Back from the racing team and the shop that supplies them. They want a bare frame kit for a 7-inch FPV racing quadcopter, 2,000 a year. Pilots fit their own motors, electronics, camera and battery, so the kit has to take what they already own.

**Ratings**
- 315 mm between motors on each diagonal, with 177.8 mm propellers. Blade tips must stay at least 2 mm apart.
- Each motor pulls 20 N. Flying mass is 1.2 kg, of which the battery is 0.7 kg.
- A hard landing puts 100 N on one motor mount, upwards or endwise toward the middle.

**What it must take**
- Motors up to 34 mm across, with M3 screws on a 16 or 19 mm circle. The shaft end stands out below the base, up to 6 mm across and 3 mm long.
- Flight boards with M3 holes on a 30.5 or 20 mm square, in a stack up to 15 mm high with its nuts.
- A video transmitter with M2 holes on a 20 or 25.5 mm square. Its aerial leaves at the tail.
- A camera 19 or 20 mm wide, 20 mm high and 14 mm deep. It has one M2 screw a side at mid-depth, or two 6.3 mm apart, and tilts from 0 to 45 degrees.
- The battery, held by a 20 mm strap.

**Limits**
- Frame mass no more than 170 g.
- The assembled frame, with nothing fitted to it, goes into a case pocket 320 x 230 x 45 mm.
- Motor vibration is constant, so nothing may work loose.
- After a crash, the pilot must be able to replace one broken corner in the field with hand tools, leaving the other three and the boards in place.

**Money**
The shop sells on price. We need a made cost of about 25 euros for the whole kit, hardware included. Processes and suppliers are open.

**Design reasoning**

**Where the motors go**

The diagonal is fixed at 315 mm, but its angle is not. A square X puts each motor 111 mm ahead of or behind the middle. With a tip guard on each arm the frame is then about 250 mm long, and the case pocket allows 230. So I squash the X lengthwise. The limit is the propellers: two 177.8 mm discs, one behind the other, need more than 88.9 mm each side of the middle. I take 91.5 mm, which leaves 183 − 177.8 = 5.2 mm between discs and puts the motors 128.2 mm out to each side.

One corner must be replaceable alone, so a frame cut in one piece is out. I use four separate arms, all identical and symmetric about their axes, so one spare fits any corner.

**Holding an arm at its root**

The hard landing governs: 100 N at 128 mm from the outer bolt is 12,800 N mm. A single 2.5 mm plate with about 20 mm of width at work would see 12,800 / (20 × 2.5² / 6) = 610 MPa. So I clamp the arms between two 2.5 mm plates. With 5.5 mm arms the plates' mid-planes lie 8 mm apart, and the moment becomes a push in one and a pull in the other: 20 × 128 / 8 = 320 N at full thrust, 1,600 N in the knock.

I aim each arm's axis from the motor through a hole of the 30.5 mm board square, which sets it 34 degrees from crosswise. The board screw can then also hold the arm. Three M3 screws enter each arm from below in one row:

- The outer bolt, M3 x 14, goes through all three layers into a press nut on the upper plate, clear of the boards.
- The stack screw, M3 x 28, threads into a nut sunk in the arm and carries on 17.5 mm above the deck as a board post.
- The inner bolt, M3 x 8, ends in a second sunk nut, so the deck above it stays bare and the 20 mm square stays free.

At 1 N m a screw pulls about 1.7 kN. With friction guessed at 0.2, the outer bolt, alone on the upper plate, holds some 330 N against the 320 N at full thrust, too close to rely on. If it slips, its nut and the stack screw act as pins and press on the upper plate's holes at 320 / (4.2 × 1.5 + 3 × 2.5) = 23 MPa.

The root ends in a point. One flank lies 0.05 mm from the arm across the frame, the other 0.05 mm from a diamond key in the middle. An endwise blow that beats the clamp's friction meets the screws after 0.05 mm. If their holes give, it closes the first gap after about 0.06 mm of slip and those on both sides of the key after about 0.12 mm, and the other arms then share it. The key is 5 mm thick, so the plates grip only the arms.

**Two heights under one top plate**

A camera 20 mm high and 14 mm deep, tilted 45 degrees, needs (20 + 14) × 0.707 = 24 mm of height. The boards need only 15 mm. Raising the whole top to suit the camera wastes height, so the lower plate runs forward under the camera and the upper plate runs back to the tail. One flat top plate spans both, on 28 mm standoffs in front and 20 mm ones behind. The 8 mm step is one arm plus one plate.

The video transmitter gets its own bay behind the boards. Stacked above them it would add about 10 mm, and the 25 mm in all would not fit under a top plate 20 mm up. The battery lies on top, on a rubber pad.

Two side plates stand 20 mm apart in the nose, with tabs in slots above and below. They are 0.04 mm taller than the standoffs, so the top plate pinches them without screws. A two-screw camera has its lower screw in a pivot hole 11 mm above the floor and its upper one in a curved slot. A single-screw camera sits in the slot's rear end.

**What the sheet must be, and what it costs**

The four arms hold about 44 cm³. In aluminium they would weigh some 57 g more than in a laminate of density 1.4, which takes the frame past 200 g. Carbon-fibre sheet has the strength and stiffness. At my rough figure of 0.10 euro per cm², though, the arm blanks alone, about 200 cm², take 20 of the 25 euros. I take phenolic laminate for the arms, key and all plates. It is light, cheap and does not conduct under the boards. The price is paid in strength and stiffness.

The worst arm section is 113 mm from the motor, 11.4 mm wide and 5.5 mm thick. At full thrust it sees 20 × 113 / 57.5 = 39 MPa, which phenolic bears. In the knock it sees 197 MPa, and even a good fabric grade breaks near 160 MPa. With a modulus of 7 GPa, a mean width of 10.3 mm and 120 mm free, the motor rises about 12 mm at full thrust and leans about 8 degrees.

**Making it**

At 2,000 frames a year I rout every laminate piece from sheet, with no hard tooling. That asks for rounded window corners, 1.1 mm radius or more in the plates, and small reliefs where a square tab enters a slot. Each piece is worked from one face. The arm's pockets all open upward, and the upper plate is cut underside up for its countersinks. The pad is cut from self-adhesive EPDM on a steel-rule die, the one tool cheap enough for this number. Screws, press nuts, cone washers and knurled aluminium standoffs are bought.

**Leads, assembly and repair**

Motor leads lie along the arms under tape. The camera lead runs back past the stack, slots take cable ties, and the aerial leaves through a notch in the tail.

Nuts are pressed in first. The two rear arms slide onto the lower plate, each started on its inner bolt and stack screw. The key slides into the vee of their roots from the front, and the front arms follow. The upper plate comes down over the stack screws, then the outer bolts go in. Standoffs, camera plates, top plate and pad finish it. All screws get medium threadlocker.

To change an arm, the pilot takes the nuts off that stack screw, draws it and the two bolts, and slides the arm out.

**Check against the brief**

- Wheelbase: met, 315 mm on both diagonals.
- Blade tips 2 mm apart: missed. The gap is 5.2 mm at rest, and 3.4 mm if two arms use up their hole play. With blades about 25 mm above the arm, the lean at full thrust brings each pair some 4 mm closer.
- 20 N per motor: met for steady strength, at 39 MPa in the arm against about 160; fatigue must still be worked out for the chosen grade. The 12 mm rise is a serious weakness and will trouble the flight controller.
- 100 N upwards: missed. I expect the arm to give at about 80 N and the plates near the same load; to be tested.
- 100 N endwise: met. The arm buckles at about π² × 7,000 × 143 / (4 × 120²) = 171 N. A push at its top face, 2.75 mm off the middle and magnified 2.8 times by the bow, adds 100 × 2.75 × 2.8 / 57.5 = 13 MPa.
- Battery: met. In a full-throttle climb it presses with 80 × 0.7 / 1.2 = 47 N, about 13 MPa in the top plate if spread along the pad, far below the sheet's 160. The rear side windows pass the 20 mm strap.
- Motors: met. Slots take both circles, a 7 mm pocket 3.5 mm deep clears the shaft, and the arm tip reaches 18 mm from the axis against the motor's 17.
- Boards and transmitter: met, with all four hole squares and 17.5 mm of post for a 15 mm stack on the large square. A stack on the 20 mm square brings its own countersunk screws, which must go in before the upper plate is laid on the arms.
- Camera: met over the whole tilt, a 19 mm camera with a washer at each side. The tightest place is about 0.3 mm under the top plate, with a single-screw camera.
- Mass: met, between 150 and 160 g by volume and density, against 170.
- Case pocket: met, 288 x 208 x 39 mm.
- Vibration: not shown, and to be tested. Phenolic creeps under tight screws, so each stack screw needs a nut that clamps the upper plate too, which isn't in the model yet. The camera plates' 0.04 mm pinch is finer than routing holds and needs a surer fit.
- One corner replaced alone: met for a broken arm, if the spare comes with its two nuts pressed in. A broken lower or upper plate means stripping the frame. That stays open: the plates must be made to outlast the arm.
- 25 euros: not costed; it needs quotes for sheet, routing and the 56 bought pieces. Phenolic sheet, one arm for all corners, routing and bought hardware serve it.

The two misses have one cause. In phenolic this frame is good for checking fits and assembly, and it must not be flown. Flight needs carbon-fibre sheet cut to the same outlines, and that reopens the price with the customer.

design.py (build123d, millimetres) builds the pieces and their assembly, and ends with product, the parts list, where each made piece names the folder of its shop programs. Its other words: bodies: what moves as one, the first standing still; joins: how the copies of a body hold; joints: a tree, each at 0 in the pose drawn; order: each copy with the way it comes from, and how far; part_of: the larger machine; carries: the load of its use; yearly: how many are made in a year; spec: the ratings, loads, sizes and flows of such a product.

FILE: design.py
"""Seven-inch FPV quadcopter frame, 315 mm wheelbase: the bare kit, assembled.

The nose points to -y, and the origin lies under the middle of the board stack.
Outlines are lists of corners (x, y, radius); those of symmetric pieces give the +x half.
"""
import math

from build123d import *


# ---- Materials and thicknesses
CARBON = "3K twill T700 carbon-fibre sheet"
LAMINATE = "phenolic laminate"
ALUMINIUM, RUBBER = "aluminium 6061-T6", "rubber EPDM"
ARM_T = 5.5
DECK_T = 2.5  # lower and upper plate
TOP_T = 2.0
CAMERA_T = 2.0
PAD_T = 2.5
KEY_T = 5.0  # thinner than the arms, so that the plates grip only these

# ---- Fasteners
M3, M3_PITCH = 3.0, 0.5
M3_CLEAR, M2_CLEAR = 3.2, 2.2
M3_CLOSE = 3.1  # the three screws of an arm also pin it
M3_CORE = M3 - M3_PITCH
LEAD_IN = 0.3
TIP_CHAMFER = 0.35
CAP_D, CAP_H, CAP_KEY = 5.5, 3.0, 2.5  # ISO 4762
BUTTON_D, BUTTON_H, BUTTON_RIM, BUTTON_TOP, SMALL_KEY = 5.7, 1.65, 0.25, 2.6, 2.0  # ISO 7380
SUNK_D = 6.72  # ISO 10642
NUT_D, NUT_H = 6.3, 1.5  # flange of the M3 broaching press nut
NUT_HOLE_D, NUT_KNURL_D, NUT_SHANK_H, NUT_TEETH = 4.2, 4.7, 1.5, 20  # its knurl cuts into the laminate
STANDOFF_SCREW_L = 8

# ---- Arm clamp: three screws from below, in a row on the arm's axis, each drawn to 1 N m (1.7 kN) in a steel nut.
# The deck stays bare for the boards, so only the outer nut stands on it; the other two are sunk in the arm.
OUTER_BOLT_L = 14
STACK_SCREW_L = 28  # goes on up as a post for the boards, whose first nut clamps the deck a second time
INNER_BOLT_L = 8  # ends inside the arm, and leaves the small stack's holes free
OUTER_BOLT_OUT = 8.5  # from the stack screw
BOLT_SPAN = 20.0  # from the outer bolt to the inner

# ---- Cone washer for an M3 socket head
WASHER_D, WASHER_RIM_D, WASHER_H, WASHER_LAND = 9.0, 7.4, 3.0, 0.6
WASHER_CUP_D, WASHER_FLOOR = 5.7, 1.0

# ---- Knurled M3 standoffs
STANDOFF_D, STANDOFF_CHAMFER = 5.0, 0.2
REAR_STANDOFF_L = 20.0
FRONT_STANDOFF_L = REAR_STANDOFF_L + DECK_T + ARM_T
KNURL_MARGIN = 1.5  # plain at each end
KNURL_STARTS, KNURL_LEAD = 8, 24.0  # grooves of each hand
KNURL_DEPTHS = {1: 0.15, -1: 0.12}  # right hand, left hand
STANDOFF_THREAD_L = 7.0
STANDOFF_DRILL_L = 8.5
FRONT_POSTS = [(13.0, -76.5), (12.0, -29.0)]
REAR_POSTS = [(15.25, 30.0), (16.0, 76.5)]

# ---- Levels; the frame stands on the heads of its arm bolts
LOWER_Z = CAP_H + WASHER_FLOOR
ARM_Z = LOWER_Z + DECK_T
UPPER_Z = ARM_Z + ARM_T
BAY_Z = UPPER_Z + DECK_T
TOP_Z = BAY_Z + REAR_STANDOFF_L
PAD_Z = TOP_Z + TOP_T

# ---- Standard faces
WHEELBASE = 315.0
MOTOR_Y = 91.5  # 7 inch propellers (177.8) pass each other by 5 mm
MOTOR_X = math.sqrt((WHEELBASE / 2) ** 2 - MOTOR_Y**2)
MOTOR_CIRCLES = (16.0, 19.0)  # M3 motor patterns 16 x 16 and 19 x 19
MOTOR_SLOT_W = 3.1
STACK_SQUARE, MINI_SQUARE = 30.5, 20.0  # M3 flight controller patterns; the small one takes the ISO 10642 screws and nuts of its stack
VIDEO_SQUARES, VIDEO_Y = (20.0, 25.5), 52.5  # M2 video transmitter patterns
CAMERA_GAP = 20.0  # 20 mm FPV cameras, and 19 mm ones with a washer at each side

# ---- Arm: origin on the motor's axis, +x toward the tip. It is symmetric, so one spare fits any corner.
STACK_SCREW = (STACK_SQUARE / 2, STACK_SQUARE / 2)
ARM_RUN = Vector(MOTOR_X, MOTOR_Y) - Vector(STACK_SCREW)
ARM_ANGLE = math.degrees(math.atan2(ARM_RUN.Y, ARM_RUN.X))  # from the crosswise axis
STACK_SCREW_X = -ARM_RUN.length
OUTER_BOLT_X = STACK_SCREW_X + OUTER_BOLT_OUT
INNER_BOLT_X = OUTER_BOLT_X - BOLT_SPAN
SHAFT_POCKET_D, SHAFT_POCKET_H = 7.0, 3.5  # clears the motor's shaft and clip
GUARD_HOLE_D, GUARD_HOLE_X = 5.5, 12.0
NUT_POCKET_D, NUT_POCKET_H = 6.5, 2.3  # sunk nuts of stack screw and inner bolt
ROOT_W = 16.0
ARM_SIDE = [(21.8, 0, 4.8), (7.5, 10, 3), (0.5, 9, 10), (-7.5, 11.6, 4), (-17.5, 4.5, 22), (-116, 5.7, 60), (-127.5, ROOT_W / 2, 4)]

# ---- The root ends in a point: one flank bears on the arm across the frame, the other on the diamond key
ROOT_PLAY = 0.05  # between two roots, and between root and key
ROOT_FLANK = math.radians(90 - ARM_ANGLE)  # from the arm's axis
ROOT_POINT_X = (ROOT_PLAY / 2 - MOTOR_X) / math.sin(ROOT_FLANK)
ROOT_R = 1.0
KEY_L, KEY_R = 17.0, 1.0
KEY_FLANK = ROOT_FLANK - math.radians(ARM_ANGLE)  # from the crosswise axis

# ---- Tabs and slots of the camera cage
CAMERA_X = (CAMERA_GAP + CAMERA_T) / 2
TAB_L, TAB_H, TAB_R, TAB_PLAY = 5.0, 1.8, 0.4, 0.1
TAB_YS = (-68.2, -44.7)  # in the top plate and in the floor
RELIEF_D = 1.0  # lets a square tab into a routed corner

# ---- Camera plate: x is the frame's y, y the height over the floor
CAMERA_PINCH = 0.04  # taller than the standoffs, so that the top plate clamps it
CAMERA_H = FRONT_STANDOFF_L + CAMERA_PINCH
CAMERA_FRONT, CAMERA_REAR, CAMERA_R = -73.3, -38.5, 0.4
ARCH_H, ARCH_RUN, ARCH_R = 3.0, 3.5, 2.0
CAMERA_NOTCH = [(CAMERA_REAR, 7.0, 0.8), (-40.7, 6.5, 1.2), (-41.3, 4.2, 1.2), (-46.6, 2.0, 2)]  # heights from the middle
# A camera with two screws a side has the lower one in the pivot and the upper one in the slot, which sets its middle half way up the bay;
# one with a single screw goes in the rear end of the slot. Either clears the floor at full tilt, with up to 8.5 of body behind its screws.
PIVOT = (-66.2, 11.0)
TILT_R, TILT_RANGE = 6.3, 45.0

# ---- Lower plate
LOWER_OUTLINE = [(0, -83.8, 50), (16.7, -80.5, 3), (16.7, -58.5, 5), (15.2, -55, 5), (15.2, -41, 28), (33.5, -19.5, 7.5),
                 (17.2, 0, 6), (31, 18.5, 7.5), (26.5, 30.5, 7), (0, 18, 2)]
LOWER_WINDOWS = [[(0, -72, 5), (6.7, -65.5, 3), (0, -48.5, 1.5)], [(0, -26.8, 3), (5.3, -21, 1.5), (3, -16.8, 2)]]
LOWER_SIDE_WINDOW = [(8, -53, 1.1), (8, -40, 3), (3, -32, 1.1), (3, -42, 3)]

# ---- Upper plate
UPPER_OUTLINE = [(0, -16.5, 12), (28.5, -31, 7.3), (31, -18.5, 7.3), (20.7, -1, 21), (32.5, 21, 7.5), (18, 32.5, 15), (17.7, 63.5, 4),
                 (19.9, 67, 4), (19.9, 81.5, 3), (13, 80.8, 10), (3.6, 82.6, 2), (2.6, 77, 2)]
UPPER_WINDOWS = [[(0, 23, 2), (5.6, 28.5, 1.5), (3, 33, 2)], [(0, 45.5, 1.2), (8.2, 68, 1.5), (0, 73.3, 2)]]
UPPER_SIDE_WINDOW = [(4, 41, 1.1), (11.8, 51, 2), (11.8, 62, 1.1), (5.8, 51.5, 2)]
TIE_SLOT_L, TIE_SLOT_W = 3.6, 1.5  # for cable ties
UPPER_TIE_SLOTS = [(21, -6.5, -50), (6.8, 78, 0)]  # x, y, angle

# ---- Top plate
TOP_OUTLINE = [(0, -70.2, 12), (8.3, -72.5, 6), (8.3, -81.2, 4), (17, -81.2, 4), (16.5, -47.5, 8), (15, -43.5, 8), (15, -30, 50),
               (20.8, -15, 10), (17.3, -1, 35), (22.8, 15.5, 9), (18.8, 30, 20), (15.6, 37, 15), (15.6, 64, 10), (20, 71, 4),
               (20, 80.8, 4), (9, 80.5, 3), (4, 71, 4)]
NOSE_WINDOW = [(0, -60, 15), (6, -61.5, 1.5), (7.9, -55.8, 2), (0, -43.8, 1.5)]
TOP_TIE_SLOTS = [(9.8, 73.8, 35)]
WINDOW_R = 1.1

# ---- Windows that the top plate and the pad share
STRAP_WINDOW = [(0, 17), (6, 26.8), (0, 41.3)]
SIDE_WINDOWS = [[(4.2, -24.8), (11.9, -19.7), (4.2, -8.3)],
                [(10.8, -9), (10.9, 5.5, 20), (15.3, 16.7), (10.8, 21.5), (4.2, 10.7), (4.2, -1)],
                [(9.6, 38.5), (9.6, 65.5), (4.2, 59.5), (4.2, 47.5)]]

# ---- Battery pad
PAD_OUTLINE = [(3, -30.8, 4), (9.5, -24.8, 8), (18.3, -21.7, 4), (20.4, -15, 7), (17.2, -1, 35), (22.6, 15.5, 8), (18.6, 25.6, 1),
               (11.9, 27, 3.2), (11.9, 33.7, 3.2), (16.5, 35.3, 1), (15.5, 42, 20), (15.5, 69, 2.5), (6, 72.3, 4), (0, 69, 2)]
PAD_WINDOW_R = 0.5


# ---- Patterns and outlines
def other_side(corners):
    return [(-x, *rest) for x, *rest in reversed(corners)]


def whole(half):
    """A symmetric outline from its +x half."""
    return [*half, *(c for c in other_side(half) if c[0])]


def both_sides(points):
    return [(side * x, y) for x, y in points for side in (1, -1)]


def four(x, y):
    return [(x, y), (-x, y), (-x, -y), (x, -y)]


def square(size, y=0.0):
    return [(px, py + y) for px, py in four(size / 2, size / 2)]


def upright(points, z):
    return [Location((x, y, z)) for x, y in points]


def inverted(points, z):
    return [Location((x, y, z), (180, 0, 0)) for x, y in points]


def both_slots(slots):
    return [(side * x, y, side * angle) for x, y, angle in slots for side in (1, -1)]


def on_arms(x):
    """Where a point of the arm's axis lies in the frame, on each of the four arms."""
    place = Vector(MOTOR_X, MOTOR_Y) + ARM_RUN.normalized() * x
    return four(place.X, place.Y)


def battery_windows(radius):
    windows = [whole(STRAP_WINDOW), *SIDE_WINDOWS, *map(other_side, SIDE_WINDOWS)]
    return [[(*corner, radius)[:3] for corner in window] for window in windows]


def tab_slots():
    corners = four((CAMERA_T + TAB_PLAY) / 2, (TAB_L + TAB_PLAY) / 2)
    return [[(x + dx, y + dy, 0) for dx, dy in corners] for x, y in TAB_PLACES]


def relief_centres(corners):
    """Where the relief of each square corner lies: in the corner, and a little past its point."""
    centres = []
    for before, (x, y, radius), after in zip(corners[-1:] + corners, corners, corners[1:] + corners[:1]):
        if not radius:
            point = Vector(x, y)
            way = ((Vector(before[:2]) - point).normalized() + (Vector(after[:2]) - point).normalized()).normalized()
            centre = point + way * 0.45 * RELIEF_D
            centres.append((centre.X, centre.Y))
    return centres


def shape(corners):
    """The face inside a list of corners: each is rounded by its radius, and square where that is 0."""
    with BuildSketch() as sketch:
        Polygon(*[c[:2] for c in corners], align=None)
        for x, y, radius in corners:
            if radius:
                fillet(sketch.vertices().sort_by_distance((x, y, 0))[0], radius)
    face = sketch.sketch.face()
    return face if face.normal_at().Z > 0 else -face


def tab_mouths(face):
    """The edges of the tab slots on one face of a plate."""
    return [edge for wire in face.inner_wires() for edge in wire.edges()
            if any(math.dist(tuple(wire.bounding_box().center())[:2], place) < CAMERA_T for place in TAB_PLACES)]


def arm_outline():
    shoulder_x = ROOT_POINT_X + ROOT_W / 2 / math.tan(ROOT_FLANK)
    side = [*ARM_SIDE, (shoulder_x, ROOT_W / 2, ROOT_R), (ROOT_POINT_X, 0, ROOT_R)]
    return [*side, *((x, -y, r) for x, y, r in reversed(side) if y)]


def key_outline():
    point_x, point_y = on_arms(ROOT_POINT_X)[0]
    middle = point_y + point_x * math.tan(KEY_FLANK) - ROOT_PLAY / math.cos(KEY_FLANK)
    end = middle - KEY_L / 2 * math.tan(KEY_FLANK)
    return whole([(0, -middle, KEY_R), (KEY_L / 2, -end, KEY_R), (KEY_L / 2, end, KEY_R), (0, middle, KEY_R)])


def motor_slots():
    """Middle (x, y) and angle of each slot."""
    radius = sum(MOTOR_CIRCLES) / 4
    return [(radius * math.cos(math.radians(a)), radius * math.sin(math.radians(a)), a) for a in range(45, 360, 90)]


def camera_outline():
    (front_a, front_b), (rear_a, rear_b) = [(y - TAB_L / 2, y + TAB_L / 2) for y in TAB_YS]
    foot = [(CAMERA_FRONT, 0, CAMERA_R), (front_a, 0, 0), (front_a, -TAB_H, TAB_R), (front_b, -TAB_H, TAB_R), (front_b, ARCH_H / 4, WINDOW_R),
            (front_b + ARCH_RUN, ARCH_H, ARCH_R), (rear_a - ARCH_RUN, ARCH_H, ARCH_R),
            (rear_a, ARCH_H / 4, WINDOW_R), (rear_a, -TAB_H, TAB_R), (rear_b, -TAB_H, TAB_R), (rear_b, 0, 0), (CAMERA_REAR, 0, CAMERA_R),
            *((x, CAMERA_H / 2 - h, r) for x, h, r in CAMERA_NOTCH)]
    return [*foot, *((x, CAMERA_H - y, r) for x, y, r in reversed(foot))]


MOTORS, OUTER_BOLTS, STACK_SCREWS, INNER_BOLTS = map(on_arms, (0, OUTER_BOLT_X, STACK_SCREW_X, INNER_BOLT_X))
ARM_ANGLES = (ARM_ANGLE, 180 - ARM_ANGLE, 180 + ARM_ANGLE, -ARM_ANGLE)
TAB_PLACES = both_sides([(CAMERA_X, y) for y in TAB_YS])
MOTOR_SLOT_L = (MOTOR_CIRCLES[1] - MOTOR_CIRCLES[0]) / 2 + MOTOR_SLOT_W
LOWER_CUTOUTS = [*map(whole, LOWER_WINDOWS), LOWER_SIDE_WINDOW, other_side(LOWER_SIDE_WINDOW)]
UPPER_CUTOUTS = [*map(whole, UPPER_WINDOWS), UPPER_SIDE_WINDOW, other_side(UPPER_SIDE_WINDOW)]
TOP_CUTOUTS = [whole(NOSE_WINDOW), *battery_windows(WINDOW_R)]
VIDEO_HOLES = [point for size in VIDEO_SQUARES for point in square(size, VIDEO_Y)]


# ---- Routed pieces
def make_arm():
    with BuildPart() as arm:
        with BuildSketch():
            add(shape(arm_outline()))
            for x, y, angle in motor_slots():
                with Locations((x, y)):
                    SlotOverall(MOTOR_SLOT_L, MOTOR_SLOT_W, rotation=angle, mode=Mode.SUBTRACT)
        extrude(amount=ARM_T)
        with Locations((0, 0, ARM_T)):
            Hole(SHAFT_POCKET_D / 2, SHAFT_POCKET_H)
        with Locations((GUARD_HOLE_X, 0, ARM_T)):
            Hole(GUARD_HOLE_D / 2)
        with Locations((OUTER_BOLT_X, 0, ARM_T)):
            CounterSinkHole(M3_CLOSE / 2, M3_CLOSE / 2 + LEAD_IN, counter_sink_angle=90)
        with Locations((STACK_SCREW_X, 0, ARM_T), (INNER_BOLT_X, 0, ARM_T)):
            Hole(NUT_HOLE_D / 2)
            CounterSinkHole(NUT_POCKET_D / 2, NUT_POCKET_D / 2 + LEAD_IN, NUT_POCKET_H, counter_sink_angle=90)
    return arm.part


def make_arm_key():
    with BuildPart() as key:
        with BuildSketch():
            add(shape(key_outline()))
        extrude(amount=KEY_T)
    return key.part


def make_lower_plate():
    with BuildPart() as plate:
        with BuildSketch():
            add(shape(whole(LOWER_OUTLINE)))
            for window in LOWER_CUTOUTS:
                add(shape(window), mode=Mode.SUBTRACT)
            for slot in tab_slots():
                add(shape(slot), mode=Mode.SUBTRACT)
                with Locations(*relief_centres(slot)):
                    Circle(RELIEF_D / 2, mode=Mode.SUBTRACT)
        extrude(amount=DECK_T)
        chamfer(tab_mouths(plate.faces().sort_by(Axis.Z)[-1]), LEAD_IN)
        with Locations(*OUTER_BOLTS, *STACK_SCREWS, *INNER_BOLTS):
            Hole(M3_CLOSE / 2)
        with Locations(*both_sides(FRONT_POSTS)):
            Hole(M3_CLEAR / 2)
    return plate.part


def make_upper_plate():
    with BuildPart() as plate:
        with BuildSketch():
            add(shape(whole(UPPER_OUTLINE)))
            for window in UPPER_CUTOUTS:
                add(shape(window), mode=Mode.SUBTRACT)
            for x, y, angle in both_slots(UPPER_TIE_SLOTS):
                with Locations((x, y)):
                    SlotOverall(TIE_SLOT_L, TIE_SLOT_W, rotation=angle, mode=Mode.SUBTRACT)
        extrude(amount=DECK_T)
        with Locations(*OUTER_BOLTS):
            Hole(NUT_HOLE_D / 2)
        with Locations(*inverted(STACK_SCREWS, 0)):
            CounterSinkHole(M3_CLOSE / 2, M3_CLOSE / 2 + LEAD_IN, counter_sink_angle=90)
        with Locations(*both_sides(REAR_POSTS)):
            Hole(M3_CLEAR / 2)
        with Locations(*VIDEO_HOLES):
            Hole(M2_CLEAR / 2)
        with Locations(*inverted(square(MINI_SQUARE), 0)):  # the heads of a small stack's screws lie flush above the arms
            CounterSinkHole(M3_CLEAR / 2, SUNK_D / 2, counter_sink_angle=90)
    return plate.part


def make_top_plate():
    with BuildPart() as plate:
        with BuildSketch():
            add(shape(whole(TOP_OUTLINE)))
            for window in TOP_CUTOUTS:
                add(shape(window), mode=Mode.SUBTRACT)
            for slot in tab_slots():
                add(shape(slot), mode=Mode.SUBTRACT)
                with Locations(*relief_centres(slot)):
                    Circle(RELIEF_D / 2, mode=Mode.SUBTRACT)
            for x, y, angle in both_slots(TOP_TIE_SLOTS):
                with Locations((x, y)):
                    SlotOverall(TIE_SLOT_L, TIE_SLOT_W, rotation=angle, mode=Mode.SUBTRACT)
        extrude(amount=TOP_T)
        chamfer(tab_mouths(plate.faces().sort_by(Axis.Z)[0]), LEAD_IN)
        with Locations(*both_sides(FRONT_POSTS + REAR_POSTS)):
            Hole(M3_CLEAR / 2)
    return plate.part


def make_camera_plate():
    with BuildPart() as plate:
        with BuildSketch():
            add(shape(camera_outline()))
            with Locations(*relief_centres(camera_outline())):
                Circle(RELIEF_D / 2, mode=Mode.SUBTRACT)
            with BuildLine(mode=Mode.PRIVATE) as tilt:
                CenterArc(PIVOT, TILT_R, 90, -TILT_RANGE)
            SlotArc(tilt.edge(), M2_CLEAR, mode=Mode.SUBTRACT)
        extrude(amount=CAMERA_T)
        with Locations(PIVOT):
            Hole(M2_CLEAR / 2)
    return plate.part


def make_battery_pad():
    with BuildPart() as pad:
        with BuildSketch():
            add(shape(whole(PAD_OUTLINE)))
            for window in battery_windows(PAD_WINDOW_R):
                add(shape(window), mode=Mode.SUBTRACT)
        extrude(amount=PAD_T)
    return pad.part


# ---- Bought pieces
def standoff(length):
    radius, knurl_l = STANDOFF_D / 2, length - 2 * KNURL_MARGIN
    with BuildPart() as post:
        with BuildSketch():
            Circle(radius)
        extrude(amount=length)
        chamfer(post.edges().filter_by(GeomType.CIRCLE), STANDOFF_CHAMFER)
        for hand, depth in KNURL_DEPTHS.items():
            with BuildSketch(Plane.XY.offset(KNURL_MARGIN), mode=Mode.PRIVATE) as vee:
                Polygon((radius - depth, 0), (radius + depth, -2 * depth), (radius + depth, 2 * depth), align=None)
            groove = Solid.extrude_linear_with_rotation(vee.sketch.face(), (0, 0, 0), (0, 0, knurl_l), hand * 360 * knurl_l / KNURL_LEAD)
            with PolarLocations(0, KNURL_STARTS, start_angle=hand * 10):
                add(groove, mode=Mode.SUBTRACT)
        with Locations(Location((0, 0, length)), Location((0, 0, 0), (180, 0, 0))):
            Hole(M3_CORE / 2, STANDOFF_DRILL_L)
            CounterSinkHole(M3 / 2, M3 / 2 + STANDOFF_CHAMFER, STANDOFF_THREAD_L, counter_sink_angle=90)
    return post.part


def make_front_standoff():
    return standoff(FRONT_STANDOFF_L)


def make_rear_standoff():
    return standoff(REAR_STANDOFF_L)


def make_cone_washer():
    with BuildPart() as washer:
        with BuildSketch(Plane.XZ):
            Polygon((0, 0), (WASHER_D / 2, 0), (WASHER_D / 2, WASHER_LAND), (WASHER_RIM_D / 2, WASHER_H), (0, WASHER_H), align=None)
        revolve(axis=Axis.Z)
        with Locations((0, 0, WASHER_H)):
            Hole(M3_CLEAR / 2)
            CounterSinkHole(WASHER_CUP_D / 2, WASHER_CUP_D / 2 + LEAD_IN, WASHER_H - WASHER_FLOOR, counter_sink_angle=90)
    return washer.part


def shank(length):
    """Half section of an M3 shank, from the axis at its tip to its flank."""
    return [(0, -length), (M3 / 2 - TIP_CHAMFER, -length), (M3 / 2, TIP_CHAMFER - length)]


def make_cap_screw(length):
    with BuildPart() as screw:
        with BuildSketch(Plane.XZ):
            Polygon(*shank(length), (M3 / 2, 0), (CAP_D / 2, 0), (CAP_D / 2, CAP_H - LEAD_IN), (CAP_D / 2 - LEAD_IN, CAP_H), (0, CAP_H), align=None)
        revolve(axis=Axis.Z)
        with BuildSketch(Plane.XY.offset(CAP_H)):
            RegularPolygon(CAP_KEY / 2, 6, major_radius=False)
        extrude(amount=-CAP_H * 0.55, mode=Mode.SUBTRACT)
    return screw.part


def make_button_screw(length):
    with BuildPart() as screw:
        with BuildSketch(Plane.XZ):
            with BuildLine():
                Polyline((BUTTON_TOP / 2, BUTTON_H), (0, BUTTON_H), *shank(length), (M3 / 2, 0), (BUTTON_D / 2, 0), (BUTTON_D / 2, BUTTON_RIM))
                RadiusArc((BUTTON_D / 2, BUTTON_RIM), (BUTTON_TOP / 2, BUTTON_H), -M3)
            make_face()
        revolve(axis=Axis.Z)
        with BuildSketch(Plane.XY.offset(BUTTON_H)):
            RegularPolygon(SMALL_KEY / 2, 6, major_radius=False)
        extrude(amount=-BUTTON_H * 0.65, mode=Mode.SUBTRACT)
    return screw.part


def make_press_nut():
    with BuildPart() as nut:
        with BuildSketch():
            Circle(NUT_D / 2)
        extrude(amount=NUT_H)
        chamfer(nut.edges().sort_by(Axis.Z)[-1], LEAD_IN)
        with BuildSketch():
            Polygon(*(Vector((NUT_KNURL_D, NUT_HOLE_D)[k % 2] / 2, 0).rotate(Axis.Z, k * 180 / NUT_TEETH) for k in range(2 * NUT_TEETH)), align=None)
        extrude(amount=-NUT_SHANK_H)
        Hole(M3 / 2)
    return nut.part


if __name__ == "__main__":
    arm, camera_plate = make_arm(), make_camera_plate()
    front_standoff, rear_standoff, washer = make_front_standoff(), make_rear_standoff(), make_cone_washer()
    outer_bolt, inner_bolt, nut = make_cap_screw(OUTER_BOLT_L), make_cap_screw(INNER_BOLT_L), make_press_nut()
    standoff_screw, stack_screw = make_button_screw(STANDOFF_SCREW_L), make_button_screw(STACK_SCREW_L)
    front, rear = both_sides(FRONT_POSTS), both_sides(REAR_POSTS)
    assembly = Compound(children=[
        Location((0, 0, LOWER_Z)) * make_lower_plate(),  # Lower plate-1
        Location((0, 0, ARM_Z)) * make_arm_key(),  # Arm key-1
        *[Location((x, y, ARM_Z), angle) * arm for (x, y), angle in zip(MOTORS, ARM_ANGLES)],  # Arm
        Location((0, 0, UPPER_Z)) * make_upper_plate(),  # Upper plate-1
        *[place * nut for place in upright(OUTER_BOLTS, BAY_Z) + upright(INNER_BOLTS + STACK_SCREWS, UPPER_Z - NUT_POCKET_H)],  # Press nut
        *[place * washer for place in inverted(OUTER_BOLTS + INNER_BOLTS, LOWER_Z)],  # Cone washer
        *[place * outer_bolt for place in inverted(OUTER_BOLTS, CAP_H)],  # Outer arm bolt
        *[place * inner_bolt for place in inverted(INNER_BOLTS, CAP_H)],  # Inner arm bolt
        *[place * stack_screw for place in inverted(STACK_SCREWS, LOWER_Z)],  # Stack screw
        *[place * front_standoff for place in upright(front, ARM_Z)],  # Front standoff
        *[place * rear_standoff for place in upright(rear, BAY_Z)],  # Rear standoff
        *[place * standoff_screw for place in inverted(front, LOWER_Z) + inverted(rear, UPPER_Z)],  # Standoff screw
        *[Plane.YZ.location * Location((0, ARM_Z, x - CAMERA_T / 2)) * camera_plate for x in (CAMERA_X, -CAMERA_X)],  # Camera plate
        Location((0, 0, TOP_Z)) * make_top_plate(),  # Top plate-1
        *[place * standoff_screw for place in upright(front + rear, PAD_Z)],  # Standoff screw
        Location((0, 0, PAD_Z)) * make_battery_pad(),  # Battery pad-1
    ])


def copies(name, last, first=1):
    return [f"{name}-{n}" for n in range(first, last + 1)]


def routed(folder):
    return {"folder": folder, "material": LAMINATE, "finish": "#4a4c58 plastic"}


def anodised(name, **more):
    return {"bought": name, "material": ALUMINIUM, "finish": "#2c2e36 anodised", **more}


def tapped(start, end):
    return {"male": False, "d": M3, "pitch": M3_PITCH, "from": [0, 0, start], "to": [0, 0, end]}


def bought_standoff(length):
    return anodised(f"knurled round aluminium standoff M3 x {length:g}, female-female, outside {STANDOFF_D:g}",
                    threads=[tapped(0, STANDOFF_THREAD_L), tapped(length, length - STANDOFF_THREAD_L)])


def fit_arm(n):
    """An arm slides in along its axis, and takes two screws through the lower plate before it is let go."""
    way = Vector(1, 0).rotate(Axis.Z, ARM_ANGLES[n - 1])
    return [{"put": [f"@arm {n}"], "from": list(way), "travel": 45}, {"put": [f"@bolt {n + 4}"], "from": DOWN, "travel": 20},
            {"put": [f"Stack screw-{n}"], "from": DOWN, "travel": 35}]


def fit_standoff(post, screw):
    return [{"put": [post], "from": UP, "travel": 30}, {"put": [screw], "from": DOWN, "travel": 25}]


UP, DOWN = [0, 0, 1], [0, 0, -1]
ARMS = copies("Arm", 4)
POSTS = copies("Front standoff", 4) + copies("Rear standoff", 4)
BOLTS = copies("Outer arm bolt", 4) + copies("Inner arm bolt", 4)
MOTOR_THRUST = 20  # N, a 2807 motor at full throttle
TIP_KNOCK = 100  # N, a hard landing on one arm
BATTERY_KG, FLYING_KG = 0.7, 1.2
BATTERY_LOAD = round(len(ARMS) * MOTOR_THRUST * BATTERY_KG / FLYING_KG)  # N, in a climb at full throttle

# The kit is sold without motors, boards, camera and battery: it has no axes, drives, supply rails or cables.
product = {
    "name": "Seven-inch FPV quadcopter frame",
    "part_of": "FPV quadcopter",
    "yearly": 2000,
    "pieces": {
        "Arm": routed("arm"),
        "Arm key": routed("arm_key"),
        "Lower plate": routed("lower_plate"),
        "Upper plate": routed("upper_plate"),
        "Top plate": routed("top_plate"),
        "Camera plate": routed("camera_plate"),
        "Battery pad": {"folder": "battery_pad", "material": RUBBER, "finish": "#35343b rubber"},
        "Front standoff": bought_standoff(FRONT_STANDOFF_L),
        "Rear standoff": bought_standoff(REAR_STANDOFF_L),
        "Cone washer": anodised(f"aluminium cone washer for an M3 socket head, {WASHER_D:g} x {WASHER_H:g}"),
        "Press nut": {"bought": f"broaching press nut M3, knurled shank {NUT_KNURL_D:g} x {NUT_SHANK_H:g} for a {NUT_HOLE_D:g} hole", "material": "steel", "finish": "blackened steel",
                      "threads": [tapped(NUT_H, -NUT_SHANK_H)]},
        "Outer arm bolt": {"bought": f"ISO4762 M3x{OUTER_BOLT_L}", "finish": "blackened steel"},
        "Inner arm bolt": {"bought": f"ISO4762 M3x{INNER_BOLT_L}", "finish": "blackened steel"},
        "Stack screw": {"bought": f"ISO7380 M3x{STACK_SCREW_L}", "finish": "stainless steel"},
        "Standoff screw": {"bought": f"ISO7380 M3x{STANDOFF_SCREW_L}", "finish": "blackened steel"},
    },
    "bodies": {"frame": ["Lower plate-1"]},
    # All screws also take medium threadlocker, which is no join here
    "joins": [
        *([nut, "Upper plate-1", "press"] for nut in copies("Press nut", 4)),
        *([nut, arm, "press"] for nut, arm in zip(copies("Press nut", 12, 5), ARMS + ARMS)),
        ["Battery pad-1", "Top plate-1", "glue"],  # by the pad's own adhesive back
    ],
    "joints": [],
    "order": [
        *({"group": f"arm {n}", "steps": [{"put": [arm]}, {"put": [f"Press nut-{n + 4}", f"Press nut-{n + 8}"], "from": UP, "travel": 10}]} for n, arm in enumerate(ARMS, 1)),
        {"group": "upper deck", "steps": [
            {"put": ["Upper plate-1"]},
            {"put": copies("Press nut", 4), "from": UP, "travel": 10},
        ]},
        *({"group": f"bolt {n}", "steps": [{"put": [bolt]}, {"put": [f"Cone washer-{n}"], "from": UP, "travel": 20}]} for n, bolt in enumerate(BOLTS, 1)),
        {"put": ["Lower plate-1"]},
        *fit_arm(1), *fit_arm(2),
        {"put": ["Arm key-1"], "from": [0, -1, 0], "travel": 15},  # into the vee of the rear roots
        *fit_arm(3), *fit_arm(4),
        {"put": ["@upper deck"], "from": UP, "travel": 25},  # the stack screws guide it
        *({"put": [f"@bolt {n}"], "from": DOWN, "travel": 20} for n in range(1, 5)),
        *(step for pair in zip(POSTS, copies("Standoff screw", 8)) for step in fit_standoff(*pair)),
        {"put": copies("Camera plate", 2), "from": UP, "travel": 35},
        {"put": ["Top plate-1"], "from": UP, "travel": 15},
        {"put": copies("Standoff screw", 16, 9), "from": UP, "travel": 15},
        {"put": ["Battery pad-1"], "from": UP, "travel": 10},
    ],
    "carries": [{"on": ["Battery pad-1"], "newtons": BATTERY_LOAD}],
    "spec": {
        "size": [286, 212, None],
        "grams": 151,
        "mates": [["Upper plate-1", f"holes {size:g}"] for size in (STACK_SQUARE, MINI_SQUARE, VIDEO_SQUARES[1])],
        "loads": [*({"on": arm, "newtons": MOTOR_THRUST, "way": UP, "at": [x, y, UPPER_Z]} for arm, (x, y) in zip(ARMS, MOTORS)),
                  {"on": ARMS[0], "newtons": TIP_KNOCK, "way": UP, "at": [*MOTORS[0], ARM_Z]}],
    },
}
